We move loaded Euro pallets between fixed stands with hand trucks, and want low driverless carriers that drive under a pallet, lift it and take it to the next stand.
They will work indoors among people and follow the magnetic floor tape we already have.

1. Volume: 40 vehicles a year.
2. Load: one Euro pallet to EN 13698-1, 1,200 x 800 mm, up to 800 kg in all. Its two long openings are 227.5 mm wide and 100 mm high, either side of a 145 mm block.
3. Stands: the legs are 900 mm apart inside; keep 25 mm clear on each side. Ledges reach 90 mm in under the pallet's long edges and hang no lower than 300 mm above the floor. The pallet's underside stands at 320 or 400 mm. Lift it 10 mm clear.
4. Aisles: turn on the spot, loaded, within 1.6 m. Run equally well both ways.
5. Pace: at least 0.9 m/s loaded; full lift within 12 s.
6. Energy: an 8-hour shift on one charge. Charge from our 48 V floor pads, 25 mm high and 200 mm wide, with power contacts 60 mm apart across the vehicle and a pilot contact between them.
7. Floor: height differences of 10 mm at any one wheel; dust, and splashes from cleaning.
8. Safety: ISO 3691-4. Stop loaded from full speed within 1 m. Emergency stops on all four sides. A broken transmission part must not tip the pallet.
9. Breakdown: with the main battery flat, one person must be able to lower the load and free the wheels from the aisle.
10. Service: battery, fuses and motor electronics must be reachable without dismantling the lift.
11. Mass: 320 kg at most, with points for our hoist.
12. Cost: €18,000 to build each vehicle, and no more than €10,000 of special tooling for the series.

**Design reasoning**

## What the stands and the floor demand

Loaded at the mass limit, the vehicle weighs 800 + 320 = 1,120 kg, or 11.0 kN. The lift raises the payload and about 38 kg of its own moving parts: 8.2 kN.

The ledges leave 300 mm of height for the body. Only what fits the pallet's openings may stand higher. So the body is a flat box with its deck at 275 mm, and two beams 128 mm wide lift inside the openings. They clear the pallet's blocks by 38 mm or more. Their tops travel from 360 to 528 mm. A high stand needs 400 + 100 + 10 = 510 mm.

## Choices that set the layout

| Question | Taken | Rejected | Why it loses |
|---|---|---|---|
| Raising two beams level | One motor, toothed belts, four screws | A motor on each screw | Four motors, brakes and drivers, where one 750 W motor is enough |
| | | Hydraulic cylinders | Need a pump and flow dividers, and don't hold by themselves |
| Grip | Rockers that share the weight | Sprung drive wheels | See below |
| Uneven floor | Front castors on a swinging axle | Front castors fixed to the frame | A 10 mm step unloads a wheel |
| Turning | Two drive wheels at mid-length | Two steered drive units | Two more motors and drivers |
| Corner covers | Printed | Injection moulded | Four shapes at 80 a year each; four large moulds break the tooling limit |

Springs must not lift the empty vehicle off its castors. If they take half of its 3.1 kN, the drive wheels press down with 1.6 kN. A loaded stop at 1 m/s² takes 1.12 kN, a friction of 0.7. I count on 0.6.

## A third of the weight on the drive wheels

Each rocker carries a drive wheel at its front end and a castor at its back end. The pivot lies 220 mm behind the wheel's axle and 217 mm ahead of the castor's swivel. The front castors are 437 mm ahead of the axle. The pivots therefore bear 11.0 x 437/657 = 7.3 kN, and half of that reaches the drive wheels: 1.8 kN each. On these standing loads the same stop needs a friction of 0.31, loaded or empty. An estimated 1.6 kN stays on each wheel during the stop, which makes it 0.35.

The rocker is a 15 mm plate on a 40 mm pin with two composite bushes. With the castor swivelled inward, the inner bush takes about 5 kN / (40 x 24 mm) = 5 MPa. Steel stops end its swing at 2.5 degrees, and rubber buffers meet first.

The front axle is a 20 mm plate that swings 1.5 degrees each way on a 25 mm pin. The frame thus stands on three points. A front castor may see 2.4 kN in a stop, an estimate still to be tested. At 255 mm from the pin, that gives about 60 MPa where the axle is bored for its tube, and up to 70 in its necks.

## Four screws kept in step

The lift motor drives an 8:1 gearbox, and 24-tooth pinions drive 40-tooth pulleys on four bronze nuts: 13.3:1 in all. The nuts turn and push up Tr24x5 screws. A lead angle of 4 degrees makes the screws hold by themselves while thread friction exceeds 0.07. Beside each screw, a 30 mm column in two bushes takes the side loads.

| Axis | Needed | Available |
|---|---|---|
| Drive wheel, stop at 1 m/s² | 1,120 N / 2 x 0.1 m = 56 N m | 65 N m rated, 150 peak |
| Drive wheel, spin from rest | about 75 N m, from an estimated 450 N m of castor scrub | grip allows 109 N m |
| Lift | 8.2 kN | 2.4 N m x 13.3 x 0.9 x 0.35 x 2π / 5 mm = 12.7 kN |

If one belt has to pass the motor's whole peak, which the driver holds to 1.3 times the rated torque, it pulls 1.3 x 2.4 N m x 13.3 x 0.9 / 50.9 mm = 735 N, and it bears 1,300 N. The pressure on a nut's thread is 2.05 kN / 1,200 mm² = 1.7 MPa. With half a beam's load at its very tip, the beam sees 2 kN x 325 mm at the screw, about 57 MPa.

A draw-wire sensor follows each rear screw, at the far end of the belts. A difference of 2 mm stops the lift.

## Pieces and processes at 40 a year

| Pieces | Material | Process, and what it asks |
|---|---|---|
| Floor plate, webs, bulkheads, end walls, rails | S355 | Laser, weld, powder coat; tabs locate the walls |
| Rocker arms | S355 | Laser; both bores milled in one set-up |
| Pivot and axle pins | C45 | Turned, ground, hard chromed |
| Columns | Hardened shaft steel | Turned, ground |
| Lift nuts, screws | Phosphor bronze, C45 | Turned, then milled |
| Beams | S355 tops 8 mm, DC01 sides 3 mm | Laser, bend, weld |
| Panels and skirts | DC01, 2 mm | Laser, bend, powder coat |
| Decks | S235, 3 mm | Laser, powder coat |
| Corners, bumpers | PETG, 3 mm walls | Printed on the top face, painted |
| Hatches | ABS | Cut from sheet |
| Tape sensor brackets | Aluminium 5052 | Laser, bend; non-magnetic |

Motors, gearboxes, castors, tyres, belts, bearings and all electrics but the two lamp boards are bought. The three motors are alike, which keeps spares and cost down.

## Seeing all round from under a pallet

A slot from 100 to 146 mm above the floor runs round the body. Two safety scanners at opposite corners look out through it, 270 degrees each. The scanner slot also gives access to the hand drive.

Cables run in two trays along the webs, with free bends at the rockers. A spiral under the right beam feeds the pallet sensor. Castor guards, an axle roof and partitions keep direct wheel spray from the electrical bays and wheel drivers, and foam closes the deck's seams over the bays.

## Building it and getting back in

The welded frame takes its front axle from below and its rockers from the sides, then the electrics and the battery. The lift is built and tensioned on its own plate, lowered on to two dowels and screwed down. Skirts, panels and decks follow, and the beams go on last.

The centre deck comes out between the lowered beams and opens the battery and both electrical bays. Each wheel's driver stands behind a side panel that comes off by itself.

## Check against the brief

- **Volume:** no process needs a dedicated mould or press tool; the hours to print 320 covers a year are still to be worked out.
- **Load:** met by calculation, 12.7 kN against 8.2.
- **Stands:** met. The body is 834 mm wide over its side stop buttons, which leaves 33 mm each side. Outside the beams nothing stands above 286 mm. The high stand leaves 18 mm of lift in hand.
- **Aisles:** met; the pallet's corners sweep 1,442 of 1,600 mm. Each end has a scanner and a tape sensor; equal running both ways is to be tested, as is reading your tape from 36 mm up.
- **Pace:** 1.05 m/s against 0.9, met by calculation. The full lift takes 9 s at full speed, but it creeps through the last 5 mm at each end, so the 12 s are to be tested.
- **Shift:** to be tested; an estimated 250 W takes 2.0 of 2.4 kWh.
- **Charging pads:** met on a level floor; the contacts hang at 20 mm and are pressed in by 5 of their 8 mm. The skirt passes 7 mm over the pad, and a front castor in a 10 mm dip takes 6.6 of that. Either you confirm a level floor there, or the skirt ends must rise, and with them the floor plate's ends, which lie right on them.
- **Floor steps:** met in steady running; 10 mm takes 1.3 of 1.5 degrees at the front axle and up to 1.6 of 2.5 at a rocker. With both front castors turned inward it takes 1.47 of 1.5, which leaves nothing for tolerances: the webs' front arches must be cut higher for more swing, then tested. Dust and splashes: to be tested, above all at the webs' open motor windows.
- **Stopping:** to be tested, also on a wet floor, which must still give a friction of 0.35; 1.05² / 2 = 0.55 m plus the response time.
- **Stop buttons:** met, one on each side and each end.
- **ISO 3691-4 and broken transmission parts:** not met while the beams are bare and nothing catches a beam if a nut's thread strips: each jack needs a safety nut, which isn't drawn yet. All else, belt failure included, is to be tested.
- **Breakdown:** to be tested, with the force to push the vehicle or pull it out. The hand drive is at the front, and the brake key and the button held down with it are on the front panel, 132 mm to one side, so one person works them together. With the key at the rear nobody could reach both in a stand with only one end to the aisle. The route plan must have the vehicle back into these stands, so that its front faces the aisle. 56 turns at about 12 N m work the whole lift, and a small separate battery frees the brakes.
- **Service:** met; centre deck and side panels open all three with the lift in place.
- **Mass:** estimated at 240 to 280 kg, to be weighed; four M10 threads take lifting eyes.
- **Cost:** not costed; quotes must be summed against €18,000 a vehicle, and jigs against the €10,000 for tooling. Printed covers, bent sheet and a single lift motor serve it.

The worst weak spot remains. The beams are bare, so only the scanners and a torque limit guard the gap under them as they come down. Before release each beam must get a bellows down to the deck that keeps hands out over the whole stroke. The model doesn't have it yet. Its folds and its fixing have to be worked out: 168 mm of stroke must fold into the 75 mm under a beam's top, past jack flanges that leave 7 mm on each side, and the beam must still come off for service.

design.py (build123d, millimetres) builds the pieces and their assembly, and ends with product, the parts list, where each made piece names the folder of its shop programs. Its other words: bodies: what moves as one, the first standing still; joins: how the copies of a body hold; joints: a tree, each at 0 in the pose drawn; stops: copies that meet at the end of a range; couples: gears, screws, belts and cables; rolls: how it runs on the floor; cables: drawn only; order: each copy with the way it comes from, and how far; show: about six seconds of the product at work; along: threaded on before the wire is fixed; bends: pressed aside as the other moves; carries: the load of its use; yearly: how many are made in a year; spec: the ratings, loads, sizes and flows of such a product; drives: what moves each axis; tools: tool points with their payload. Part 1 of 5:

FILE: design.py
"""Under-pallet AGV: two drive wheels on rockers, four castors and two lifting beams on four screw jacks.

x runs across to the right, y forward, z up from the floor. End pieces are drawn for the rear, side pieces for the right.
"""
import math
from functools import cache

from build123d import *


CLEAR = {3: 3.4, 4: 4.5, 5: 5.5, 6: 6.6, 8: 9, 10: 11}  # clearance holes, ISO 273
PITCH = {3: 0.5, 4: 0.7, 5: 0.8, 6: 1, 8: 1.25, 10: 1.5}
SINK = 2.24  # head of an ISO 10642 screw, in diameters
CLINCH_HOLE, STANDOFF_D, INSERT_L = 5.4, 4.2, 8  # seats of an M4 clinch nut and an M3 clinch standoff; length of the heat-set inserts
ON_BASE = (Align.CENTER, Align.CENTER, Align.MIN)

# Heights and outline of the body
DECK_TOP, DECK_T, DECK_X, DECK_Y, DECK_R = 275, 3, 368, 563, 12
DECK_Z = DECK_TOP - DECK_T
DECK_GAP = 2  # the deck is in three; its seams follow the beams this far inside them
SHELL_Z = 146  # lower edge of the upper shell; the scanners look out under it
SKIRT_Z, SKIRT_TOP, SKIRT_X = 32, 100, 387
PANEL_T, SEAM = 2, 1
END_X, END_Y, END_TOP_Y, END_CREASE = 179, 652, 565, 196  # white end panel
SIDE_X, SIDE_Y = 382, 379  # white side panel
SLOT_X, SLOT_Y = 335, 534  # back of the scanner slot
LIP_X, LIP_Y, FLANGE_X, FLANGE_Y = 345, 605, 340, 536  # inner edges of the panels' flanges
SKIRT_SIDE_HOLES = [(362, y) for y in (-320, -110, 110, 320)]
SKIRT_END_HOLES = [(x, -624) for x in (-130, 130)]  # a charging pad passes between them

# Blue corners
WALL, BOSS_D = 3, 13
CORNER_IN, CORNER_X, CORNER_Y = END_X + SEAM, 406, 672
KINK_X, CORNER_SIDE_Y, CORNER_TAPER_Y = 230, 575, 420
CORNER_CREASE, CORNER_LEAN, CORNER_R, CORNER_EDGE_R = 224, 22, 10, 6
CORNER_BACK = (290, -SIDE_Y - SEAM)  # inner edge under the deck
CORNER_TAIL_Y, CORNER_LEAD = 533, (-562, 206)  # its inner wall shuts the side of a nose; y and z where its cables pass
CORNER_TURN = math.degrees(math.atan2(CORNER_Y - CORNER_SIDE_Y, CORNER_X - KINK_X))
BUMPER_Z, BUMPER_TOP, BUMPER_BACK = 30, 98, 4  # skirt corner; its nose lies a little behind the upper corner's
BUMPER_INNER = [(325, -SIDE_Y - SEAM), (325, -474), (265, -SLOT_Y), (CORNER_IN, -SLOT_Y)]
BUMPER_HOLES = [(240, -645), (388, -440), (343, -589)]  # the scanner stands in place of the last
BUMPER_POST_H, BUMPER_BOSS_D = 50, 18
SHIELD = [(239, -531), (266, -531), (324, -473), (324, -SIDE_Y - SEAM)]  # closes the scanner slot round a castor
SHIELD_TOP = 136  # the rocker slides in over it
LAMP_X, LAMP_Z, LAMP_WINDOW, LAMP_TILT = 246, 186, (72, 34), 8
LAMP_SIZE, LAMP_BACK_Y, LAMP_HOLES = (62, 30, 46), -600, 30
LAMP_BOSSES, LAMP_FOOT_Z = [(LAMP_X - 20, -574), (LAMP_X + 20, -574)], 258
EYE_ALONG, EYE_W, EYE_Z, EYE_BACK = 55, 30, 242, 12  # pocket of the overhang sensor, along the slanted face
EYE_SCREW, EYE_LEAD = (0, 5), (9, -4)  # holes in the pocket's floor

# Hatches, screws and caps on the deck
HATCH_T, END_HATCH_T, HATCH_R, HATCH_LAP = 4, 8, 12, 20
SIDE_HATCH, SIDE_HATCH_X = (72, 610), 330
MID_HATCH = (96, 560)
END_HATCH, END_HATCH_Y = (130, 166), -476
CORNER_HATCH, CORNER_HATCH_AT = (70, 152), (329, -488)
SIDE_HATCH_HOLES = [(23, y) for y in (-264, -88, 88, 264)]
MID_HATCH_HOLES = [(0, -268), (0, 268)]
END_HATCH_HOLES = [(0, -74), (0, 74)]
CORNER_HATCH_HOLES = [(-20, 44), (22, 44), (22, -58)]
DECK_END_HOLES = [(x, END_HATCH_Y + END_HATCH_HOLES[0][1]) for x in (-90, 90)]
DECK_CORNER_HOLE = (234, -550)
SIDE_DECK_HOLES = [(215, y) for y in (-360, -125, 0, 125, 360)]  # under the beams
CENTRE_DECK_HOLES = [(88, 0)]
SIDE_PANEL_FIXINGS = [(SIDE_HATCH_X + SIDE_HATCH_HOLES[0][0], y) for y in (-290, 0, 290)]  # they hold the panel while its hatch is off
CORNER_FIXINGS = [(CORNER_HATCH_AT[0], y) for y in (-505, -424)]  # and these the corner
DECK_LEAD, GLAND_D, GLAND_H = (190, 425), 12, 20  # the pallet sensor's cable passes the deck here
CAP_AT, CAP_D, CAP_HOLE = (302, -356), 50, 40  # blanking plugs over the threads for four lifting eyes

# Controls: places on the slope of the end panels, from its middle
SLOPE = math.degrees(math.atan2(DECK_Z - END_CREASE, END_Y - END_TOP_Y))
BUTTON_HOLE, KEY_HOLE = 22.3, 16.2  # IEC 60947-5-1
SOUNDER_AT, STOP_AT, BUTTON_AT, KEY_AT, PANEL_SCREW_X = (-111, 0), (89, -7), (132, -33), (132, 20), 166
SOUNDER_D, SOUNDER_H, SOUNDER_CAP, LEGEND_D, LEGEND_T, KEY_BEZEL = 72, 18, 58, 50, 1, 20
SIDE_SCREW_Y, SIDE_SCREW_Z, PANEL_WASHER = 366, 220, (15, 5.3, 1.2)  # ISO 7093 washers
LUG_W, LUG_T = 20, 12  # the panels are screwed to lugs on the corners
ISOLATOR_W, ISOLATOR_HOLES, ISOLATOR_SHAFT = 64, 48, 12
DISPLAY, DISPLAY_CUT, DISPLAY_HOLES, SCREEN = (112, 90), (88, 70), (102, 50), (88, 60)
PINHOLE_Z, PINHOLE_D, SIDE_PINHOLE = 174, 5, (36, 225)  # in the front panel and in the right one
STOP_H, SIDE_STOP_H, SIDE_STOP_Y, SIDE_STOP_Z = 44, 34, 90, 230
STRIP_W, STRIP_H, END_STRIP_L, SIDE_STRIP_L, END_STRIP_Y, SIDE_STRIP_X = 12, 5, 330, 720, -622, 360

# Beams: they enter the two 227.5 x 100 openings of a Euro pallet, EN 13698-1
BEAM_X, BEAM_L, BEAM_W, BEAM_TIP, BEAM_TAPER = 175, 1100, 128, 78, 168
BEAM_Z, BEAM_TOP = 277, 360
BEAM_BEVEL = 2.5  # too long for the mill, so the rounded top edge is a ground bevel
BEAM_T, BEAM_TOP_T = 3, 8  # sides and top
BEAM_EYE_Y, BEAM_EYE_Z, BEAM_EYE_D = 505, 343, 8.5
BEAM_PAD_W, BEAM_PAD_T, BEAM_PAD_WELL, WASHER_T = 60, 10, 30, 4
BEAM_PAD_Z = BEAM_TOP - BEAM_TOP_T - BEAM_PAD_T

# Welded frame
FLOOR_Z, FLOOR_T, FLOOR_GAP = SKIRT_Z + PANEL_T, 6, 5
FLOOR_TOP = FLOOR_Z + FLOOR_T
WEB_X, WEB_T = 235, 4
BULKHEAD_Y, END_WALL_Y, END_WALL_LIP, END_WALL_X = 342, 528, 560, 170
BAY_Y, BAY_L = BULKHEAD_Y + WEB_T, END_WALL_Y - BULKHEAD_Y - WEB_T  # an electrical bay lies between each bulkhead and its end wall
WING_X, WING_Z, WING_TIP, WING_TOP = 362, 150, 34, DECK_Z - WALL - 0.2  # the wings of an end wall bear the corners of the deck
TAB_L, TAB_H, TAB_PLAY = 40, 4, 0.2
WEB_TABS, CROSS_TABS = (-312, 312), (-70, 70)
PLATE_T, PLATE_Y = 8, 370
PLATE_Z = DECK_Z - PLATE_T
PLATE_EARS, PLATE_EAR_W, PLATE_EAR_X = (-310, 0, 310), 40, 338  # they bear the edges of the deck
RAIL_X, RAIL_W, RAIL_T, RAIL_HOLE_X, RAIL_EAR_W = 232, 37, 10, 255, 40
RAIL_Z = PLATE_Z - RAIL_T
PLATE_HOLES, DOWEL_Y, DOWEL_HOLE, DOWEL_SLOT = (-350, -270, -190, -65, 65, 190, 270, 350), 230, 8.03, (14, 8.3)
MOTOR_WINDOW = (130, 172)  # in the web: wide, top
WHEEL_NOTCH_X, WHEEL_NOTCH_L = 241, 190  # open to the side: with skirt and side panel off, a rim slides off its hub
LANE_X, LANE_Z, LANE, LANE_R = 213, 210, (35, 63), 9  # cable way through the bulkheads
DUCT_X, DUCT_Z, DUCT_LIP, DUCT_BACK, DUCT_L = 190, 156, 16, 34, 570  # the trays along the webs
DUCT_HOLES = [(y, DUCT_Z + DUCT_BACK - 8) for y in (-135, -80, 80, 135)]
WEB_LEAD, DRIVER_LEAD = (120, 130), (222, 116)  # y and z where the cables of a side stop and of a wheel's driver pass the web
BULKHEAD_WINDOW_TOP, BULKHEAD_WINDOW, FRONT_BULKHEAD_WINDOW = 245, (250, 170), (210, 90)
NOSE_WINDOW_Z, NOSE_WINDOW = 220, (290, 64)
NOSE_HOLE_X, NOSE_HOLE_Z, NOSE_HOLE_D, LEAD_HOLE = (-114, -140), 78, 25, 16  # for the cables of scanner and tape sensor: rear, front
PARTITION_Y = (142, 332)  # between them a wheel's driver stands on the web, behind the side panel
SEAM_RAIL_W, SEAM_RAIL_T, FOAM_T, FOAM_GAP = 12, 10, 3, 2  # over the bays both edges of a deck seam lie on foam, which they squeeze by a third
SEAM_X, SEAM_RAIL_Z = BEAM_X - BEAM_W / 2 - DECK_GAP + SEAM / 2, DECK_Z - FOAM_GAP - SEAM_RAIL_T
NOSE_PLATE_Z, NOSE_PLATE_Y, NOSE_PLATE_T, NOSE_PLATE_TOP, NOSE_SEAL_W = SHELL_Z + PANEL_T + FOAM_GAP, 630, 3, 184, 12
NOSE_PLATE_HOLES, NOSE_PLATE_LEAD = [(x, 176) for x in (-100, 0, 100)], (-160, -574)

# Castors. With 800 kg each bears 1.8 kN, and a front one 2.4 kN in a stop.
CASTOR_X, CASTOR_Y, CASTOR_H, CASTOR_WELL = 225, 437, 138, 182
CASTOR_D, CASTOR_W, CASTOR_TRAIL, CASTOR_PLATE, CASTOR_PLATE_T, CASTOR_HOLES = 100, 50, 30, (135, 110), 6, (105, 80)
PAD_T, PAD_W, ROCKER_PAD_L = 10, 140, 116
PAD_TOP, ARCH_Z = CASTOR_H + PAD_T, 164  # the arch is the roof of a rear castor's housing

# Front axle. It carries both front castors and swings on a pin along the vehicle, so that the frame stands on three points and a twisted floor unloads no wheel.
SWING, SWING_Z = 1.5, 80  # it follows 11.8 mm of twist between the castors
SWING_T, SWING_H, SWING_TOP, SWING_KNEE, SWING_PAD_X = 20, 64, 164, (124, 130), 135
SWING_HEEL, SWING_TONGUE_W = (163, 102), 50  # the front castors' plates lie lengthwise, which leaves room for a wide neck and for a fillet weld all round it
SWING_PIN, SWING_BUSH, SWING_BUSH_L, SWING_BUSH_FLANGE = 25, 28, 21.5, (35, 1.5)
SWING_TUBE, SHIM_T = (40, 26), 1  # the shims are picked to leave 0.3 to 0.6 of end float between the welded walls
KEEPER, KEEPER_HOLES, KEEPER_BITE, KEEPER_SLOT = (60, 24, 5), 36, 4, 6  # a plate in a slot keeps the pin from turning and from sliding
ROOF_T, ROOF_Z, TROUGH_X, TROUGH_Z, ROOF_LEAD = 3, 173, 118, 138, (-NOSE_HOLE_X[1], 506)  # the roof over the axle is the front bay's floor
TROUGH_TOP, AXLE_WINDOW = TROUGH_Z + ROOF_T, 160

# Drive modules
WHEEL_X, WHEEL_D, WHEEL_W, RIM_D, RIM_BORE, RIM_WEB, BAND_T = 300, 200, 50, 160, 146, 12, 4
RIM_SEAT, RIM_LIP_D, RIM_LIP_T = RIM_D + 0.09, 166, 3  # the seat is knurled, and the tyre is pressed on up to the lip
AXLE_Z = WHEEL_D / 2
HUB_D, HUB_FLANGE_D, HUB_PCD, HUB_BOLTS, HUB_RATIO = 110, 142, 128, 8, 30
GEARBOX_D, GEARBOX_PCD = 122, 104
MOTOR_W, MOTOR_PILOT, MOTOR_PCD, MOTOR_SHAFT, MOTOR_SHAFT_L = 80, 70, 90, 19, 35  # 80 mm servo flange
MOTOR_FLANGE, STATOR_L, BRAKE_L, ENCODER_L = 10, 92, 34, 24
MOTOR_NM, MOTOR_RPM = 2.4, 3000
MUDGUARD_W, MUDGUARD_SPAN, MUDGUARD_H, MUDGUARD_FOOT, MUDGUARD_HOLES = 60, 236, 176, 22, (36, 260)

# Rockers. Each joins a drive wheel to the castor behind it, so that a third of the weight, payload included, stands on the drive wheels.
CARRIER_X, CARRIER_T, ARM_H, ARM_NECK, ARM_KNEE = 247, 15, 100, 40, -322
ARM_HOLES = [(-295, 0), (-140, 0)]  # the mill holds the arm by them
PIVOT_Y, ROCK = -220, 2.5  # a wheel rises and falls by 9.6 mm
POST_W, POST_T, POST_TOP = 130, 10, 236
PIVOT_D, PIVOT_BUSH, PIVOT_BUSH_L, PIVOT_BUSH_FLANGE, PIVOT_PLAY = 40, 44, 26, (53, 2), 0.2
PIVOT_HUB_D, PIVOT_HUB_L, PIVOT_FLANGE_D, PIVOT_FLANGE_T, PIVOT_PCD, PIVOT_BOLTS = 56, 60, 88, 10, 72, 6
PIVOT_CAP_D, PIVOT_CAP_T, RELIEF_R = 54, 6, 1.5
PIVOT_SHOULDER = 11.5  # the pin's shoulder stands clear of the thickest post, so that turned faces alone set the end float
STOP_LUG_T, STOP_TOOTH = 10, (-466, -490)  # steel ends the swing: a lug over the wheel's axle, and a tooth of the web over the castor
BUFFER_W, BUFFER_T, BUFFER_AT = 24, 8, (256, PIVOT_Y - 80)  # one lies here under the arm, one over the castor; the stops let them be squeezed by 2

# Lift
STROKE, JACK_Y, COLUMN_Y = 168, 225, 315
SCREW_D, SCREW_LEAD, SCREW_CORE, SCREW_Z, SCREW_NECK = 24, 5, 18.5, 105, 320  # Tr24x5, ISO 2904
FLANK, THREAD_PLAY, SCREW_FLATS = 15, 0.2, 16
NUT_MINOR, NUT_MAJOR, NUT_THREAD_L, NUT_RELIEF = 19, 24.5, 36, 25
NUT_D, NUT_FLANGE_D, NUT_FLANGE_T, NUT_BEVEL, NUT_TOP, NUT_Z = 40, 52, 21, 9, 325, 188
TAPER_D, TAPER_T, TAPER_CUP = 68, 19, 14.5  # bearing 32008
CUP_SEAT, CONE_SEAT = TAPER_D - 0.02, NUT_D + 0.02  # N7 and m5
HOUSING_D, HOUSING_FLANGE_D, HOUSING_PCD, FLANGE_T = 80, 108, 94, 8
PULLEY_TOP, PULLEY_W, PULLEY_TEETH, PINION_TEETH = 252, 26, 40, 24
SEAL_W, SLEEVE_L, FELT_D, FELT_T = 8, 10, 32, 4  # shaft seals 52 x 68 x 8, ISO 6194, run on the sleeve and on the nut's flange
HOUSING_Z, HOUSING_TOP = PULLEY_TOP + 1.5, NUT_TOP - NUT_FLANGE_T + SEAL_W + 1.5  # the bearings are packed a third full of grease, for life
NIPPLE_THREAD, NIPPLE_R, GREASE_WAY = 5.5, 23, 3  # a nipple on the nut's bevel feeds the middle of the thread, and no grease pressure reaches the seals
NUT_KEY, NUT_KEYWAY, LOCK_NUT_D, LOCK_NUT_T = (12, 8, 40), 5, 58, 9  # ISO 773 key for a 40 shaft; KM8 nut, M40 x 1.5
BELT_PITCH, BELT_W, LONG_BELT_TEETH, SHORT_BELT_TEETH, SHORT_BELT_C = 8, 20, 156, 80, 190.91  # 8M GT belts bear 1300 N; the motor's peak on one belt alone is 735 N
GEARMOTOR_Y = JACK_Y - math.sqrt(SHORT_BELT_C**2 - BEAM_X**2)
IDLER_D, IDLER_AXLE, IDLER_TRAVEL, IDLER_WRAP = 80, 20, 20, 41.4  # with its idler out, a long belt has 28 mm of slack, and it needs 20 to pass a flange
LIFT_RATIO, LIFT_SHAFT, LIFT_PILOT, LIFT_PCD, LIFT_DROP, LIFT_NECK = 8, 20, 50, 70, 66, 85
# The hand drive runs from the gearbox to a plug in the front end wall. A socket reaches it through the scanner slot, from beyond the pallet's end; 56 turns work the whole stroke.
HAND_D, HAND_FLATS, HAND_Y, HAND_L, HAND_HEXAGONS = 15, 12, 195, 325, (48, 14)  # the long hexagon slides in the gearbox as the belts are tightened
HAND_BEARING_HOLES, HAND_BEARING_FOOT, HAND_GRUB_Z = 53, 6, 16.5
CRADLE_Z, CRADLE_T, CRADLE_W, CRADLE_SPAN, CRADLE_FOOT, CRADLE_HOLES = 191, 5, 96, 150, 54, (60, 214)
HAND_Z = CRADLE_Z - LIFT_DROP
CRADLE_TRAVEL, CRADLE_SHIFT, NUT_PLATE = 26, 9, (84, 18, 6)  # the gearmotor slides 22 forward to slacken the short belts, and 4 back
COLUMN_D, COLUMN_BORE, COLUMN_SPIGOT, COLUMN_Z = 30, 14, 24, 62
GUIDE_D, GUIDE_FLANGE_D, GUIDE_PCD, GUIDE_BUSH, WIPER = 46, 70, 58, (30, 34, 30), (40, 7)
GUIDE_Z = COLUMN_Z + STROKE
SADDLE_T, SADDLE_W, COLLAR_D, COLLAR_T = 12, 50, 44, 6
SADDLE_Z, TIE_L = BEAM_PAD_Z - SADDLE_T, 310
LIMIT_Z, LIMIT_D, LIMIT_L, LIMIT_GAP = (COLUMN_Z - 2, GUIDE_Z - 7), 12, 55, 1.5
BATTERY_WINDOW, MIDDLE_WINDOW, FRONT_WINDOW_Y, PINION_WINDOW = (200, 250), (140, 60), 290, 72
PLATE_POCKET, PLATE_POCKET_AT = (80, 120), (162, 92)  # four windows under the side decks save weight

# Electrics
BATTERY, BATTERY_Y, POST_AT, HANDLE, HANDLE_Y = (185, 240, 175), -214, (60, -95), (130, 12, 38), 58
TRAY_T, TRAY_LIP = 2, 25
CLAMP_T, CLAMP_W, CLAMP_L, CLAMP_H, CLAMP_POST_D, CLAMP_PAD = 3, 80, 214, 181, 10, (36, 70, 8)  # the pads are squeezed by 2
CLAMP_HOLES = (BATTERY[0] + CLAMP_POST_D + 1, 50)  # the posts hold the battery sideways
COMPUTER_PORTS = (14, 8, 43)  # pitch, count and offset of its two rows of sockets
DRIVER, DRIVER_HOLES = (96, 150, 34), (60, 138)
WHEEL_DRIVER_AT, LIFT_DRIVER_AT = (226, 200), (57, CASTOR_Y)  # y and z on a web; x and y in the front bay
IMU_AT = (60, 310)
CHARGER, CHARGER_HOLES, CONTACT_PITCH, CONTACT_Z = (90, 110), (106, 90), 30, 20  # a floor pad 25 high passes 7 under the skirt and presses the contacts in by 5
POWER_Y, EAR_SPAN = -488, 60
CONTACTOR_AT, BLOCK_AT, FUSE_AT = [(-18, POWER_Y), (-70, POWER_Y)], (40, POWER_Y), (94, POWER_Y)
DIN_AT, DIN_L, DIN_HOLES = (0, -399), 204, 100  # top-hat rail 35 x 7.5, EN 60715
RELEASE_X, SAFETY_X, BRANCH_X, CONVERTER_X = -82, -16, 45, 82
RELEASE_UNIT, SAFETY, BRANCH_FUSES, CONVERTER = (40, 96, 115), (90, 96, 115), (30, 96, 100), (40, 100, 110)
COMPUTER_AT, COMPUTER, COMPUTER_HOLES, COMPUTER_FOOT = (-50, CASTOR_Y), (130, 110, 55), (144, 74), 2.5
MOUNT_D, MOUNT_H, MOUNT_STUD, MOUNT_NUT, MOUNT_PLATE, MOUNT_BUSH = 15, 15, 10, 4, (14.4, 1.5), (6.24, 5)
BOARD_AT, BOARD, BOARD_T, BOARD_HOLES, STANDOFF_H = (-92, -584), (84, 100), 1.6, (74, 90), 10  # on the nose plates
BOARD_HEADERS = {"left spotlight": (-32, -32), "left sensor": (-32, -16), "side strip": (-32, 0), "end strip": (-32, 16), "sounder": (-32, 32), "right spotlight": (32, -32),
                 "right sensor": (32, -16), "supply": (-16, 42), "computer": (12, 42)}
SCANNER_AT, SCANNER_Z, SCANNER_R, SCANNER_HOLE = (-345, -538), 54, 48, 90
SCANNER_BODY_H, SCANNER_BACK_HOLES, SCANNER_SCREW_Z, BRACKET_T = 37, 44, 74, 3
# A scanner's bracket lies between pairs of nuts on three studs. With the bumper off, a spanner sets pitch and roll, 2 degrees each way; the bracket slides off the studs and leaves the lower nuts set.
SCANNER_FOOT_HOLES, LEVEL_Z, LEVEL_NUT = [(-60, 10), (66, -16), (46, 38)], 48, (5, 8, 4.7)
TAPE_Y, TAPE_SENSOR, TAPE_SENSOR_HOLES, TAPE_WINDOW = -575, (160, 30, 25), 120, (180, 50)
TAPE_HAT_H, TAPE_HAT_SPAN, TAPE_HAT_FOOT, TAPE_HAT_HOLES = 24, 196, 26, 226


def grid(size, at=(0, 0)):
    """The corners of a rectangle about a point."""
    return [(at[0] + i * size[0] / 2, at[1] + j * size[1] / 2) for i in (-1, 1) for j in (-1, 1)]


def ring(pcd, count, start=0, at=(0, 0)):
    """Points on a bolt circle."""
    turns = [math.radians(start + 360 * k / count) for k in range(count)]
    return [(at[0] + pcd / 2 * math.cos(a), at[1] + pcd / 2 * math.sin(a)) for a in turns]


def rows(pitch, count, y):
    """Two rows along x, at -y and +y."""
    return [((k - (count - 1) / 2) * pitch, side * y) for side in (-1, 1) for k in range(count)]


def moved(points, at, turn=0):
    c, s = math.cos(math.radians(turn)), math.sin(math.radians(turn))
    return [(at[0] + c * x - s * y, at[1] + s * x + c * y) for x, y in points]


def both(points):
    """The points, then the same ones half a turn round."""
    return [*points, *[(-x, -y) for x, y in points]]


def four(points):
    """Points of the rear right quarter in all quarters: rear right, front left, rear left, front right."""
    return both(points) + both([(-x, y) for x, y in points])


def both_ends(points):
    """The points of the rear, then their mirror images at the front."""
    return [*points, *[(x, -y) for x, y in points]]


def holes(d, points):
    """Round holes, to be taken out of a sketch."""
    with BuildSketch() as circles:
        with Locations(*points):
            Circle(d / 2)
    return circles.sketch


def sheet_section(path, t, plane=Plane.XY):
    """The section of a bent sheet: one face follows the path, the metal lies to its left, the inside radius is t."""
    ways = [(Vector(*b) - Vector(*a)).normalized() for a, b in zip(path, path[1:])]
    lefts = [Vector(-w.Y, w.X) for w in ways]
    outer = [Vector(*p) for p in path]
    inner = [p + (a + b) * t / (1 + a.dot(b)) for p, a, b in zip(outer, [lefts[0], *lefts], [*lefts, lefts[-1]])]
    with BuildSketch(plane) as section:
        Polygon(*[(p.X, p.Y) for p in outer + inner[::-1]], align=None)
        for k in range(1, len(path) - 1):
            convex, hollow = (outer[k], inner[k]) if ways[k - 1].cross(ways[k]).Z > 0 else (inner[k], outer[k])
            fillet(section.vertices().sort_by_distance(convex)[0], 2 * t)
            fillet(section.vertices().sort_by_distance(hollow)[0], t)
    return section.sketch


def hat_section(span, height, foot, t, plane):
    """A top hat with its feet on 0; span and height are its outside sizes."""
    x = span / 2
    return sheet_section([(x + foot, t), (x, t), (x, height), (-x, height), (-x, t), (-x - foot, t)], t, plane)


def round_section(profile, plane=Plane.XZ):
    """Half the section of a turned piece, from (diameter, z) corners."""
    with BuildSketch(plane) as section:
        Polygon(*[(d / 2, z) for d, z in profile], align=None)
    return section.sketch


def inside(d, pitch, start, end):
    return {"male": False, "d": d, "pitch": pitch, "from": list(start), "to": list(end)}


def outside(d, pitch, start, end):
    return {"male": True, "d": d, "pitch": pitch, "from": list(start), "to": list(end)}


def tapped(d, points, z0, z1):
    return [inside(d, PITCH[d], (x, y, z0), (x, y, z1)) for x, y in points]


def swung(z, pivot_z, reach, angle):
    """The height of a level face, so far from its pivot, when it has swung up through the angle."""
    return pivot_z + (z - pivot_z) / math.cos(math.radians(angle)) + reach * math.tan(math.radians(angle))


# The slope of the rear panel, the floor of the sensor's pocket in a corner, and the back of a spotlight
SLOPE_FACE = Pos(0, -(END_Y + END_TOP_Y) / 2, (DECK_Z + END_CREASE) / 2) * Rot(SLOPE, 0, 0)
EYE_PLACE = Pos(KINK_X, -CORNER_Y, EYE_Z) * Rot(0, 0, CORNER_TURN) * Pos(EYE_ALONG, CORNER_LEAN, 0)
LAMP_DROP = (LAMP_FOOT_Z - LAMP_Z - 5) / math.cos(math.radians(LAMP_TILT))
LAMP_PLACE = Pos(0, LAMP_BACK_Y, LAMP_FOOT_Z) * Rot(90 + LAMP_TILT, 0, 0) * Pos(0, -LAMP_DROP, 0)
CORNER_DECK_HOLES = [*moved(CORNER_HATCH_HOLES, CORNER_HATCH_AT), DECK_CORNER_HOLE]
CORNER_INSERTS = CORNER_DECK_HOLES + CORNER_FIXINGS
SIDE_PANEL_HOLES = moved(SIDE_HATCH_HOLES, (SIDE_HATCH_X, 0))
SIDE_PANEL_NUTS = SIDE_PANEL_HOLES + SIDE_PANEL_FIXINGS
END_WALL_HOLES = [*DECK_END_HOLES, *moved(END_HATCH_HOLES[:1], (0, END_HATCH_Y))]
JACKS = grid((2 * BEAM_X, 2 * JACK_Y))  # left rear, left front, right rear, right front
COLUMNS = grid((2 * BEAM_X, 2 * COLUMN_Y))
CASTORS = grid((2 * CASTOR_X, 2 * CASTOR_Y))
SCANNER_TURN = -45
BUMPER_SCREWS = both(BUMPER_HOLES) + both([(-x, y) for x, y in BUMPER_HOLES[:2]])
LIFT_DRIVER_SCREWS, WHEEL_DRIVER_SCREWS = grid(DRIVER_HOLES, LIFT_DRIVER_AT), grid(DRIVER_HOLES[::-1], WHEEL_DRIVER_AT)
EAR_SCREWS = [p for at in (*CONTACTOR_AT, FUSE_AT, BLOCK_AT, *JACKS[::2]) for p in moved(both([(0, EAR_SPAN / 2)]), at)] + moved(both([(EAR_SPAN / 2, 0)]), IMU_AT)
DIN_SCREWS = moved([(-DIN_HOLES / 2, 0), (DIN_HOLES / 2, 0)], DIN_AT)
TAPE_HAT_SCREWS = both([(x * TAPE_HAT_HOLES / 2, TAPE_Y) for x in (-1, 1)])
SCANNER_FOOT_SCREWS = both(moved(SCANNER_FOOT_HOLES, SCANNER_AT, SCANNER_TURN))
BOARD_SCREWS = grid(BOARD_HOLES[::-1], BOARD_AT)
CLAMP_SCREWS = grid(CLAMP_HOLES, (0, BATTERY_Y))
MOUNTS = grid(COMPUTER_HOLES[::-1], COMPUTER_AT)
KEEPER_Z = SWING_Z - SWING_PIN / 2 + KEEPER_BITE - KEEPER[1] / 2
KEEPER_SCREWS, HAND_BEARING_SCREWS = both([(KEEPER_HOLES / 2, 0)]), both([(HAND_BEARING_HOLES / 2, 0)])
SIDE_SCREW_SEATS = [Pos(SIDE_X, y, SIDE_SCREW_Z) * Rot(0, 90, 0) for y in (-SIDE_SCREW_Y, SIDE_SCREW_Y)]
HOUSING_SCREWS = [p for at in JACKS for p in ring(HOUSING_PCD, 4, 45, at)]
GUIDE_SCREWS = [p for at in COLUMNS for p in ring(GUIDE_PCD, 4, 45, at)]
DECK_NUTS = MID_HATCH_HOLES + both(moved(END_HATCH_HOLES[1:], (0, END_HATCH_Y)))
PLATE_SCREWS = both([(RAIL_HOLE_X, y) for y in PLATE_HOLES])
CRADLE_SCREWS = grid(CRADLE_HOLES, (0, GEARMOTOR_Y + CRADLE_SHIFT))
MUDGUARD_SCREWS = both(grid(MUDGUARD_HOLES, (WHEEL_X, 0)))
PIVOT_SCREWS = ring(PIVOT_PCD, PIVOT_BOLTS)
BEAM_EDGE = [(BEAM_TIP / 2, -BEAM_L / 2), (BEAM_W / 2, BEAM_TAPER - BEAM_L / 2), (BEAM_W / 2, BEAM_L / 2 - BEAM_TAPER), (BEAM_TIP / 2, BEAM_L / 2)]


# ---------------------------------------------------------------- Skin


def between_beams(gap):
    """The strip between the beams in plan, from end to end of the deck and a gap away from them."""
    edge = [(BEAM_X - x - gap, y) for x, y in BEAM_EDGE]
    with BuildSketch() as strip:
        Polygon(*both([(edge[0][0], -DECK_Y), *edge, (edge[0][0], DECK_Y)]), align=None)
    return strip.sketch


def make_centre_deck():
    """It lifts out between the lowered beams, and lays the battery and both electrical bays open."""
    with BuildPart() as deck:
        with BuildSketch():
            add(between_beams(DECK_GAP))
            # service openings under the hatches
            RectangleRounded(MID_HATCH[0] - HATCH_LAP, MID_HATCH[1] - 3 * HATCH_LAP, HATCH_R, mode=Mode.SUBTRACT)
            with Locations(*both([(0, END_HATCH_Y)])):
                RectangleRounded(END_HATCH[0] - HATCH_LAP, END_HATCH[1] - 3 * HATCH_LAP, HATCH_R, mode=Mode.SUBTRACT)
            add(holes(CLEAR[4], both(END_WALL_HOLES + CENTRE_DECK_HOLES)), mode=Mode.SUBTRACT)
            add(holes(CLINCH_HOLE, DECK_NUTS), mode=Mode.SUBTRACT)
        extrude(amount=DECK_T)
    return deck.part


def make_side_deck():
    with BuildPart() as deck:
        with BuildSketch():
            RectangleRounded(2 * DECK_X, 2 * DECK_Y, DECK_R)
            Rectangle(DECK_X, 2 * DECK_Y, align=(Align.MIN, Align.CENTER), mode=Mode.INTERSECT)
            add(between_beams(DECK_GAP - SEAM), mode=Mode.SUBTRACT)
            # ways for jacks, guides and the idler's screw, open toward the seam
            for places, width in ((JACKS[2:], HOUSING_FLANGE_D + 6), (COLUMNS[2:], GUIDE_FLANGE_D + 8), ([(IDLER_X + IDLER_TRAVEL / 2, 0)], 26)):
                with Locations(*places):
                    Circle(width / 2, mode=Mode.SUBTRACT)
                    Rectangle(BEAM_W, width, align=(Align.MAX, Align.CENTER), mode=Mode.SUBTRACT)
            with Locations(*both_ends([(SIDE_HATCH_X - 8, -235)])):  # under the hatch
                SlotOverall(110, 34, rotation=90, mode=Mode.SUBTRACT)
            add(holes(GLAND_D + 0.3, [DECK_LEAD]), mode=Mode.SUBTRACT)
            add(holes(CAP_HOLE, both_ends([CAP_AT])), mode=Mode.SUBTRACT)
            add(holes(CLEAR[4], both_ends(CORNER_DECK_HOLES) + SIDE_PANEL_HOLES + SIDE_DECK_HOLES), mode=Mode.SUBTRACT)
        extrude(amount=DECK_T)
        with Locations(*[(x, y, DECK_T) for x, y in both_ends(CORNER_FIXINGS) + SIDE_PANEL_FIXINGS]):
            CounterSinkHole(CLEAR[4] / 2, SINK * 4 / 2, counter_sink_angle=90)
    return deck.part


def hatch(size, thickness, screws):
    with BuildPart() as plate:
        with BuildSketch():
            RectangleRounded(*size, HATCH_R)
            add(holes(CLEAR[4], screws), mode=Mode.SUBTRACT)
        extrude(amount=thickness)
    return plate.part


def make_side_hatch():
    return hatch(SIDE_HATCH, HATCH_T, SIDE_HATCH_HOLES)


def make_middle_hatch():
    return hatch(MID_HATCH, HATCH_T, MID_HATCH_HOLES)


def make_end_hatch():
    return hatch(END_HATCH, END_HATCH_T, END_HATCH_HOLES)


def make_corner_hatch():
    return hatch(CORNER_HATCH, HATCH_T, CORNER_HATCH_HOLES)


def corner_outline(back, side_x):
    """The outer faces of a corner in plan, from the end panel round to the side panel."""
    return [(CORNER_IN, back - CORNER_Y), (KINK_X, back - CORNER_Y), (CORNER_X, back - CORNER_SIDE_Y), (CORNER_X, -CORNER_TAPER_Y), (side_x + SEAM, -SIDE_Y - SEAM)]


def corner_block(inset):
    """The solid shape of an upper corner; with an inset, the room inside it, open below and behind."""
    tail = [(CORNER_BACK[0] - inset, CORNER_BACK[1] + 4 * inset), (CORNER_IN, 4 * inset - CORNER_TAIL_Y)]
    outline = corner_outline(0, SIDE_X)
    if inset:
        outline.append((SIDE_X + SEAM - 2 * inset, 3 * inset - SIDE_Y))
    else:
        tail.insert(1, (CORNER_IN + 4 * WALL, -CORNER_TAIL_Y))
    with BuildPart() as block:
        with BuildSketch(Plane.XY.offset(SHELL_Z - inset)):
            Polygon(*outline, *tail, align=None)
            if inset:
                offset(amount=-inset, kind=Kind.INTERSECTION)
        extrude(amount=DECK_Z - SHELL_Z)
        lean = math.degrees(math.atan2(CORNER_LEAN, DECK_Z - CORNER_CREASE))
        for turn in (0, CORNER_TURN):
            facet = Plane(Pos(KINK_X, -CORNER_Y, CORNER_CREASE) * Rot(0, 0, turn) * Rot(90 - lean, 0, 0))
            split(bisect_by=facet.offset(-inset), keep=Keep.BOTTOM)
        rising = block.edges().filter_by(lambda e: abs(e.tangent_at().Z) > 0.5 and (e.center().Y < -DECK_Y or e.center().X > CORNER_X - 2 * WALL))
        creases = block.edges().filter_by(lambda e: abs(e.center().Z - CORNER_CREASE) < 1 and abs(e.tangent_at().Z) < 0.1)
        brow = block.edges().group_by(Axis.Z)[-1].filter_by(lambda e: e.center().Y < -DECK_Y or e.center().X > SIDE_X)
        fillet(rising + creases + brow, CORNER_EDGE_R + 2 - inset)
    return block.part


@cache
def make_right_corner():
    with BuildPart() as inner:  # bosses and the box behind the sensor's pocket
        with Locations(*[(x, y, DECK_Z - INSERT_L - 3) for x, y in CORNER_INSERTS]):
            Cylinder(BOSS_D / 2, INSERT_L + 2, align=ON_BASE)
        with Locations(*[(x, y, LAMP_FOOT_Z) for x, y in LAMP_BOSSES]):
            Cylinder(BOSS_D / 2, DECK_Z - LAMP_FOOT_Z - 1, align=ON_BASE)
        with BuildSketch(Plane(EYE_PLACE * Rot(0, 90, 0) * Rot(0, 0, 90))):
            rise, fall = DECK_Z - EYE_Z, CORNER_LEAN / (DECK_Z - CORNER_CREASE)
            Polygon((EYE_BACK + WALL, -WALL), (EYE_BACK + WALL, rise - 1), (2, rise - 1), (2 - fall * (rise + WALL - 1), -WALL), align=None)
        extrude(amount=EYE_W / 2 + WALL, both=True)
    with BuildPart() as cover:
        add(corner_block(0))
        add(corner_block(WALL), mode=Mode.SUBTRACT)
        add(inner.part)
        with Locations(SLOPE_FACE * Pos(PANEL_SCREW_X - BOSS_D / 2 - 1, 0, -PANEL_T)):  # lug for the end panel
            Box(CORNER_IN + 1 - PANEL_SCREW_X + BOSS_D / 2 + 1, LUG_W, LUG_T, align=(Align.MIN, Align.CENTER, Align.MAX))
        with BuildSketch(Plane.XY.offset(SIDE_SCREW_Z)):  # and one for the side panel
            face, tip, root = SIDE_X - PANEL_T, BOSS_D / 2 + 1 - SIDE_SCREW_Y, -SIDE_Y - SEAM
            Polygon((face, tip), (face - LUG_T, tip), (face - LUG_T, root - 4), (face + 11, root - 16), (face + 2, root), (face, root), align=None)
        extrude(amount=LUG_W / 2, both=True)
        with Locations(SLOPE_FACE * Pos(PANEL_SCREW_X, 0, -PANEL_T), SIDE_SCREW_SEATS[0] * Pos(0, 0, -PANEL_T)):
            Hole(6 / 2, LUG_T + 1)
        with Locations(Pos(CORNER_IN, *CORNER_LEAD) * Rot(0, -90, 0)):
            Hole(LEAD_HOLE / 2, WALL + 1)
        with Locations(*[(x, y, DECK_Z) for x, y in CORNER_INSERTS]):
            Hole(5 / 2, INSERT_L + 4)
        with Locations(*[(x, y, LAMP_FOOT_Z) for x, y in LAMP_BOSSES]):
            Cylinder(5 / 2, INSERT_L + 2, align=ON_BASE, mode=Mode.SUBTRACT)
        with BuildSketch(Plane.XZ.offset(CORNER_Y + 1)):
            with Locations((LAMP_X, LAMP_Z)):
                RectangleRounded(*LAMP_WINDOW, 3)
        extrude(amount=-45, mode=Mode.SUBTRACT)
        with Locations(EYE_PLACE * Pos(0, EYE_BACK, 0)):
            Box(EYE_W, 40, 40, align=(Align.CENTER, Align.MAX, Align.MIN), mode=Mode.SUBTRACT)
        for at, d in ((EYE_SCREW, CLEAR[4]), (EYE_LEAD, 6)):
            with Locations(EYE_PLACE * Pos(*at)):
                Hole(d / 2, WALL + 1)
    return cover.part


def make_left_corner():
    with BuildPart() as cover:
        add(make_right_corner())
        mirror(about=Plane.YZ, mode=Mode.REPLACE)
    return cover.part


def bumper(holes):
    """With its short screws out it lifts a little and slides off across the corner, under the upper shell."""
    outline = corner_outline(BUMPER_BACK, SKIRT_X)
    with BuildPart() as cover:
        with BuildSketch(Plane.XY.offset(BUMPER_Z)) as plan:
            Polygon(*outline, *BUMPER_INNER, align=None)
            fillet(plan.vertices().filter_by(lambda v: (round(v.X), round(v.Y)) in outline[:4]), CORNER_R)
        extrude(amount=BUMPER_TOP - BUMPER_Z)
        fillet(cover.edges().group_by(Axis.Z)[-1].filter_by(lambda e: e.center().Y < -SLOT_Y - 1 or e.center().X > SKIRT_X), CORNER_EDGE_R - 1)
        back = cover.faces().filter_by(GeomType.PLANE).filter_by(lambda f: f.normal_at().Z < -0.9 or (f.center().Y > -SLOT_Y - 1 and f.center().X < SKIRT_X and f.normal_at().Z < 0.1))
        offset(amount=-WALL, openings=back)
        with Locations((CORNER_IN, FLOOR_GAP - END_Y, BUMPER_Z)):  # open toward the skirt end for the floor plate and cables
            Box(2 * WALL + 4, END_Y - SLOT_Y + 10, BUMPER_TOP - BUMPER_Z - CORNER_R, align=(Align.CENTER, Align.MIN, Align.MIN), mode=Mode.SUBTRACT)
        with Locations(*[(x, y, FLOOR_TOP + BUMPER_POST_H) for x, y in holes]):  # bosses that lie on steel posts
            Cylinder(BUMPER_BOSS_D / 2, BUMPER_TOP - FLOOR_TOP - BUMPER_POST_H - 1, align=ON_BASE)
        with Locations(*[(x, y, BUMPER_TOP) for x, y in holes]):
            CounterBoreHole(CLEAR[5] / 2, 4.75, 4, BUMPER_TOP - FLOOR_TOP)
    return cover.part


def make_right_bumper():
    return bumper(BUMPER_HOLES)


def make_left_bumper():
    with BuildPart() as cover:
        add(bumper(BUMPER_HOLES[:2]))
        mirror(about=Plane.YZ, mode=Mode.REPLACE)
        with Locations(Pos(*SCANNER_AT, BUMPER_TOP) * Rot(0, 0, SCANNER_TURN)):
            Hole(SCANNER_HOLE / 2, WALL + 1)
            Box(SCANNER_HOLE, SCANNER_HOLE, WALL + 1, align=(Align.CENTER, Align.MIN, Align.MAX), mode=Mode.SUBTRACT)  # open behind the scanner
    return cover.part


def end_panel():
    path = [(-FLANGE_Y, DECK_Z), (-END_TOP_Y, DECK_Z), (-END_Y, END_CREASE), (-END_Y, SHELL_Z), (-LIP_Y, SHELL_Z)]
    with BuildPart() as panel:
        extrude(sheet_section(path, PANEL_T, Plane.YZ), amount=END_X, both=True)
        with BuildSketch(Plane(SLOPE_FACE)):
            with Locations(SOUNDER_AT, STOP_AT, BUTTON_AT):
                Circle(BUTTON_HOLE / 2)
            with GridLocations(2 * PANEL_SCREW_X, 0, 2, 1):
                Circle(CLEAR[5] / 2)
        extrude(amount=-PANEL_T, mode=Mode.SUBTRACT)
        with Locations(*[(x, y, DECK_Z) for x, y in END_WALL_HOLES]):
            Hole(CLEAR[5] / 2, PANEL_T)
    return panel.part


def make_rear_panel():
    with BuildPart() as panel:
        add(end_panel())
        with BuildSketch(Plane(SLOPE_FACE)):
            Circle(ISOLATOR_SHAFT / 2)
            with GridLocations(ISOLATOR_HOLES, ISOLATOR_HOLES, 2, 2):
                Circle(CLEAR[4] / 2)
        extrude(amount=-PANEL_T, mode=Mode.SUBTRACT)
    return panel.part


def make_front_panel():
    with BuildPart() as panel:
        add(end_panel())
        with BuildSketch(Plane(SLOPE_FACE)):
            RectangleRounded(*DISPLAY_CUT, 2)
            with GridLocations(*DISPLAY_HOLES, 2, 2):
                Circle(CLEAR[3] / 2)
            with Locations(KEY_AT):  # beside the hand drive, so that one person reaches both
                Circle(KEY_HOLE / 2)
        extrude(amount=-PANEL_T, mode=Mode.SUBTRACT)
        with Locations(Pos(0, -END_Y, PINHOLE_Z) * Rot(90, 0, 0)):
            Hole(PINHOLE_D / 2, PANEL_T)
    return panel.part


def side_panel(stop_y):
    path = [(SLOT_X + SEAM, SHELL_Z), (SIDE_X, SHELL_Z), (SIDE_X, DECK_Z), (FLANGE_X, DECK_Z)]
    with BuildPart() as panel:
        extrude(sheet_section(path, PANEL_T, Plane.XZ), amount=SIDE_Y, both=True)
        with Locations(*[(x, y, DECK_Z) for x, y in SIDE_PANEL_NUTS]):
            Hole(CLINCH_HOLE / 2, PANEL_T)
        with Locations(Pos(SIDE_X, stop_y, SIDE_STOP_Z) * Rot(0, 90, 0)):
            Hole(BUTTON_HOLE / 2, PANEL_T)
        with Locations(*SIDE_SCREW_SEATS):
            Hole(CLEAR[5] / 2, PANEL_T)
    return panel.part


def make_right_panel():
    with BuildPart() as panel:
        add(side_panel(SIDE_STOP_Y))
        with Locations(Pos(SIDE_X, *SIDE_PINHOLE) * Rot(0, 90, 0)):
            Hole(PINHOLE_D / 2, PANEL_T)
    return panel.part


def make_left_panel():
    return side_panel(-SIDE_STOP_Y)


def make_skirt_side():
    path = [(LIP_X, SKIRT_Z), (SKIRT_X, SKIRT_Z), (SKIRT_X, SKIRT_TOP), (SLOT_X, SKIRT_TOP), (SLOT_X, SHELL_Z)]
    with BuildPart() as skirt:
        extrude(sheet_section(path, PANEL_T, Plane.XZ), amount=SIDE_Y, both=True)
        with Locations(*[(x, y, FLOOR_Z) for x, y in SKIRT_SIDE_HOLES]):
            Hole(CLEAR[6] / 2, PANEL_T)
    return skirt.part


def make_skirt_end():
    path = [(-SLOT_Y, SKIRT_TOP), (-END_Y, SKIRT_TOP), (-END_Y, SKIRT_Z), (-LIP_Y, SKIRT_Z)]
    with BuildPart() as skirt:
        extrude(sheet_section(path, PANEL_T, Plane.YZ), amount=END_X, both=True)
        with Locations(*[(x, y, FLOOR_Z) for x, y in SKIRT_END_HOLES]):
            Hole(CLEAR[6] / 2, PANEL_T)
    return skirt.part


BEAM_SLANT = math.atan2((BEAM_W - BEAM_TIP) / 2, BEAM_TAPER)
BEAM_EYE = Pos(BEAM_TIP / 2 + (BEAM_L / 2 - BEAM_EYE_Y) * math.tan(BEAM_SLANT), -BEAM_EYE_Y, BEAM_EYE_Z - BEAM_Z) * Rot(0, 0, -math.degrees(BEAM_SLANT)) * Rot(0, 90, 0)


def make_beam_top():
    with BuildPart() as top:
        with BuildSketch() as plan:
            Polygon(*both(BEAM_EDGE), align=None)
            fillet(plan.vertices(), 2 * BEAM_T)
        extrude(amount=BEAM_TOP_T)
        chamfer(top.edges().group_by(Axis.Z)[-1], BEAM_BEVEL)
    return top.part


def make_beam_side():
    """One side and one tip; two of them close a beam."""
    x, y = BEAM_EDGE[0]
    start = (x + BEAM_T * math.cos(BEAM_SLANT) * math.sin(BEAM_SLANT), y + BEAM_T * math.cos(BEAM_SLANT) ** 2)  # it butts on the other tip
    with BuildPart() as side:
        extrude(sheet_section([start, *BEAM_EDGE[1:], (-x, -y)], BEAM_T), amount=BEAM_TOP - BEAM_TOP_T - BEAM_Z, dir=(0, 0, 1))
    return side.part

def make_beam_sensor_side():
    with BuildPart() as side:
        add(make_beam_side())
        with Locations(BEAM_EYE):
            Hole(BEAM_EYE_D / 2, BEAM_T + 1)
    return side.part


# ---------------------------------------------------------------- Frame


def make_floor_plate():
    nose, edge = END_Y - FLOOR_T, CORNER_Y - BUMPER_BACK - FLOOR_GAP
    quarter = [(CORNER_IN + 2 * WALL, -nose), (CORNER_IN + 2 * WALL, -edge), (KINK_X - 1, -edge), (CORNER_X - FLOOR_GAP, BUMPER_BACK + 3 - CORNER_SIDE_Y),
               (CORNER_X - FLOOR_GAP, -CORNER_TAPER_Y - 2), (SKIRT_X - FLOOR_T, 1 - SIDE_Y)]
    with BuildPart() as floor:
        with BuildSketch() as plan:
            Polygon(*both(quarter + [(x, -y) for x, y in quarter[::-1]]), align=None)
            fillet(plan.vertices(), 4)
            with Locations(*both([(SKIRT_X, 0)])):
                RectangleRounded(2 * (SKIRT_X - WHEEL_NOTCH_X), WHEEL_NOTCH_L, 16, mode=Mode.SUBTRACT)
            with Locations(*both([(CARRIER_X, 0)])):  # the gearbox's lowest screw dips in here
                RectangleRounded(28, 28, 6, mode=Mode.SUBTRACT)
            with Locations(*both([(0, TAPE_Y)])):
                RectangleRounded(*TAPE_WINDOW, 6, mode=Mode.SUBTRACT)
            RectangleRounded(CHARGER[0] + 1, CHARGER[1] + 1, 4, mode=Mode.SUBTRACT)
            with Locations(*both([(WEB_X + WEB_T / 2, y) for y in WEB_TABS])):
                Rectangle(WEB_T + 2 * TAB_PLAY, TAB_L + 2 * TAB_PLAY, mode=Mode.SUBTRACT)
            with Locations(*both([(x, y + WEB_T / 2) for x in CROSS_TABS for y in (BULKHEAD_Y, END_WALL_Y)])):
                Rectangle(TAB_L + 2 * TAB_PLAY, WEB_T + 2 * TAB_PLAY, mode=Mode.SUBTRACT)
            add(holes(CASTOR_WELL, CASTORS), mode=Mode.SUBTRACT)
            with Locations((0, CASTOR_Y)):  # the front axle goes in from below
                Rectangle(2 * CASTOR_X, AXLE_WINDOW, mode=Mode.SUBTRACT)
                RectangleRounded(SWING_TUBE[0] + 16, BAY_L, 4, mode=Mode.SUBTRACT)
            add(holes(COLLAR_D + 4, COLUMNS), mode=Mode.SUBTRACT)
            add(holes(6, both(SKIRT_SIDE_HOLES + SKIRT_END_HOLES) + CLAMP_SCREWS), mode=Mode.SUBTRACT)
            add(holes(5, BUMPER_SCREWS + MUDGUARD_SCREWS + DIN_SCREWS + TAPE_HAT_SCREWS + EAR_SCREWS + SCANNER_FOOT_SCREWS + grid(CHARGER_HOLES)), mode=Mode.SUBTRACT)
        extrude(amount=FLOOR_T)
    return floor.part


def make_web():
    """Its ends wall the bays off. The front axle stops on its front arch, and the rocker's pad on a tooth in its rear one."""
    def half(side, arch_z, tooth=()):
        step = RAIL_EAR_W / 2 + 1 - CAP_AT[1]
        corners = [(MOTOR_WINDOW[0] / 2, MOTOR_WINDOW[1]), (MOTOR_WINDOW[0] / 2, FLOOR_TOP), (BAY_Y, FLOOR_TOP), (BAY_Y, arch_z), *tooth,
                   (END_WALL_Y, arch_z), (END_WALL_Y, WING_TOP), (step, WING_TOP), (step, RAIL_Z)]
        return [(side * y, z) for y, z in corners[::side]]

    tip = [(-y, swung(PAD_TOP, AXLE_Z, PIVOT_Y - y, ROCK)) for y in STOP_TOOTH]
    with BuildPart() as web:
        with BuildSketch(Plane.YZ) as side:
            Polygon(*half(1, swung(SWING_TOP, SWING_Z, WEB_X + WEB_T, SWING)), *half(-1, ARCH_Z, [(tip[0][0] - 6, ARCH_Z), *tip, (tip[1][0] + 6, ARCH_Z)]), align=None)
            fillet(side.vertices().filter_by(lambda v: abs(v.Y - MOTOR_WINDOW[1]) < 0.1), 20)
            with Locations(*[(y, FLOOR_TOP - TAB_H / 2) for y in WEB_TABS]):
                Rectangle(TAB_L, TAB_H)
            with Locations((PIVOT_Y, POST_TOP)):
                Rectangle(POST_W + 2 * TAB_PLAY, POST_TOP, align=(Align.CENTER, Align.MAX), mode=Mode.SUBTRACT)
            with Locations(DRIVER_LEAD):
                RectangleRounded(*LANE[::-1], LANE_R, mode=Mode.SUBTRACT)
            add(holes(NOSE_HOLE_D, [WEB_LEAD]), mode=Mode.SUBTRACT)
            add(holes(LIMIT_D + 0.5, [(COLUMN_Y, z) for z in LIMIT_Z]), mode=Mode.SUBTRACT)
            add(holes(4, DUCT_HOLES), mode=Mode.SUBTRACT)
            add(holes(5, WHEEL_DRIVER_SCREWS), mode=Mode.SUBTRACT)
        extrude(amount=WEB_T)
    return web.part


def make_stop_lug():
    """It stands on the web, under the top rail; the rocker meets it when the wheel has risen fully."""
    foot = swung(AXLE_Z + CARRIER_HEAD[1], AXLE_Z, STOP_LUG_T / 2 - PIVOT_Y, ROCK)
    with BuildPart() as lug:
        with BuildSketch(Plane.XZ):
            Polygon((WEB_X + WEB_T, foot), (CARRIER_X + CARRIER_T, foot), (RAIL_X + RAIL_W - 3, RAIL_Z), (WEB_X + WEB_T, RAIL_Z), align=None)
        extrude(amount=STOP_LUG_T / 2, both=True)
    return lug.part


def make_side_partition():
    """It follows the inside of skirt and side panel, and keeps fingers and the wheels' spray from a driver."""
    skirt, slot, panel = [x - PANEL_T - SEAM for x in (SKIRT_X, SLOT_X, SIDE_X)]
    ledge, lip, top, rail = SKIRT_TOP - PANEL_T - SEAM, SHELL_Z + PANEL_T + SEAM, DECK_Z - PANEL_T - SEAM, RAIL_X + RAIL_W + SEAM
    with BuildPart() as partition:
        with BuildSketch(Plane.XZ):
            Polygon((WEB_X + WEB_T, FLOOR_TOP), (skirt, FLOOR_TOP), (skirt, ledge), (slot, ledge), (slot, lip), (panel, lip), (panel, top), (rail, top), (rail, RAIL_Z), (WEB_X + WEB_T, RAIL_Z), align=None)
        extrude(amount=-PANEL_T)
    return partition.part


def seam_strip(thickness):
    """It runs under a deck seam from the front bulkhead to the end wall."""
    knee = BEAM_L / 2 - BEAM_TAPER
    seam = [(SEAM_X, BULKHEAD_Y - 2), (SEAM_X, knee), (SEAM_X + (END_WALL_Y - knee) * math.tan(BEAM_SLANT), END_WALL_Y)]
    with BuildPart() as strip:
        with BuildSketch():
            Polygon(*[(x + side * SEAM_RAIL_W / 2, y) for side in (1, -1) for x, y in seam[::side]], align=None)
        extrude(amount=thickness / 2, both=True)
    return strip.part


def make_seam_rail():
    return seam_strip(SEAM_RAIL_T)


def make_seam_seal():
    return seam_strip(FOAM_T)


def make_pivot_post():
    """It stands in the web's notch; the pivot lies at the origin."""
    with BuildPart() as post:
        with BuildSketch():
            with Locations((0, FLOOR_TOP - AXLE_Z)):
                Rectangle(POST_W, POST_TOP - FLOOR_TOP, align=(Align.CENTER, Align.MIN))
            Circle(PIVOT_CAP_D / 2 + 0.1, mode=Mode.SUBTRACT)
            add(holes(8, PIVOT_SCREWS), mode=Mode.SUBTRACT)
        extrude(amount=POST_T)
    return post.part


def bulkhead(window):
    half = [(WEB_X, FLOOR_TOP), (WEB_X, RAIL_Z), (RAIL_X - TAB_PLAY, RAIL_Z), (RAIL_X - TAB_PLAY, PLATE_Z)]
    with BuildPart() as wall:
        with BuildSketch(Plane.XZ):
            Polygon(*half, *[(-x, z) for x, z in half[::-1]], align=None)
            with Locations(*[(x, FLOOR_TOP - TAB_H / 2) for x in CROSS_TABS]):
                Rectangle(TAB_L, TAB_H)
            with Locations((0, BULKHEAD_WINDOW_TOP - window[1] / 2)):
                RectangleRounded(*window, 25, mode=Mode.SUBTRACT)
            with Locations((-LANE_X, LANE_Z), (LANE_X, LANE_Z)):
                RectangleRounded(*LANE, LANE_R, mode=Mode.SUBTRACT)
            with Locations((-SEAM_X, SEAM_RAIL_Z), (SEAM_X, SEAM_RAIL_Z)):
                Rectangle(SEAM_RAIL_W + 2 * TAB_PLAY, SEAM_RAIL_T, align=(Align.CENTER, Align.MIN), mode=Mode.SUBTRACT)
        extrude(amount=WEB_T)
    return wall.part


def make_bulkhead():
    return bulkhead(BULKHEAD_WINDOW)


def make_front_bulkhead():
    """It bears one end of the front axle's pin, and the hand drive's bearing."""
    with BuildPart() as wall:
        add(bulkhead(FRONT_BULKHEAD_WINDOW))
        with BuildSketch(Plane.XZ):
            add(holes(SWING_PIN + TAB_PLAY, [(0, SWING_Z)]))
            add(holes(HAND_D + 3, [(0, HAND_Z)]))
            add(holes(5, moved(HAND_BEARING_SCREWS, (0, HAND_Z))))
        extrude(amount=WEB_T, mode=Mode.SUBTRACT)
    return wall.part


def end_wall(lead_x):
    top = DECK_Z - PANEL_T
    with BuildPart() as wall:
        extrude(sheet_section([(-END_WALL_Y, FLOOR_TOP), (-END_WALL_Y, top), (-END_WALL_LIP, top)], WEB_T, Plane.YZ), amount=END_WALL_X, both=True)
        with BuildSketch(Plane.XZ.offset(END_WALL_Y)):
            Polygon((END_WALL_X, FLOOR_TOP), (WEB_X + WEB_T, FLOOR_TOP), (WEB_X + WEB_T, WING_Z), (WING_X, WING_TOP - WING_TIP), (WING_X, WING_TOP), (END_WALL_X, WING_TOP), align=None)
            with Locations((END_WALL_X + WEB_T / 2, top)):  # bend relief
                Rectangle(WEB_T, 6 * WEB_T, mode=Mode.SUBTRACT)
            mirror(about=Plane.YZ)
            with Locations(*[(x, FLOOR_TOP - TAB_H / 2) for x in CROSS_TABS]):
                Rectangle(TAB_L, TAB_H)
        extrude(amount=WEB_T)
        with BuildSketch(Plane.XZ.offset(END_WALL_Y)):
            with Locations((0, NOSE_WINDOW_Z)):
                RectangleRounded(*NOSE_WINDOW, 15)
            add(holes(NOSE_HOLE_D, [(lead_x, NOSE_HOLE_Z)]))
            add(holes(4, NOSE_PLATE_HOLES))
        extrude(amount=WEB_T, mode=Mode.SUBTRACT)
        with Locations(*[(x, y, top) for x, y in END_WALL_HOLES]):
            Hole(4 / 2, WEB_T)
    return wall.part


def make_end_wall():
    return end_wall(NOSE_HOLE_X[0])


def make_front_end_wall():
    """It bears the other end of the pin, and has the hand drive's opening."""
    with BuildPart() as wall:
        add(end_wall(NOSE_HOLE_X[1]))
        with BuildSketch(Plane.XZ.offset(END_WALL_Y)):
            add(holes(SWING_PIN + TAB_PLAY, [(0, SWING_Z)]))
            add(holes(NOSE_HOLE_D, [(0, HAND_Z)]))
            add(holes(5, moved(KEEPER_SCREWS, (0, KEEPER_Z))))
        extrude(amount=WEB_T, mode=Mode.SUBTRACT)
    return wall.part


def make_axle_roof():
    """It shuts the front axle and its castors off from the bay; computer and lift driver stand in its trough."""
    half = [(TROUGH_X, TROUGH_Z), (TROUGH_X, ROOF_Z), (WEB_X, ROOF_Z)]
    with BuildPart() as roof:
        extrude(sheet_section([*[(-x, z) for x, z in half[::-1]], *half], ROOF_T, Plane.XZ.offset(-CASTOR_Y)), amount=BAY_L / 2, both=True)
        with BuildSketch(Plane.XY.offset(TROUGH_Z)):
            add(holes(5, LIFT_DRIVER_SCREWS))
            add(holes(4, MOUNTS))
            add(holes(LEAD_HOLE, [ROOF_LEAD]))
        extrude(amount=ROOF_Z + ROOF_T - TROUGH_Z, mode=Mode.SUBTRACT)
    return roof.part


def make_castor_guard():
    """Inner wall and roof of a rear castor's housing, from bulkhead to end wall; it shuts the wheel off from the electrical bay."""
    x = CASTOR_X - CASTOR_WELL / 2
    with BuildPart() as guard:
        extrude(sheet_section([(x, FLOOR_TOP), (x, ARCH_Z), (WEB_X, ARCH_Z)], PANEL_T, Plane.XZ), amount=BAY_L / 2, both=True)
    return guard.part
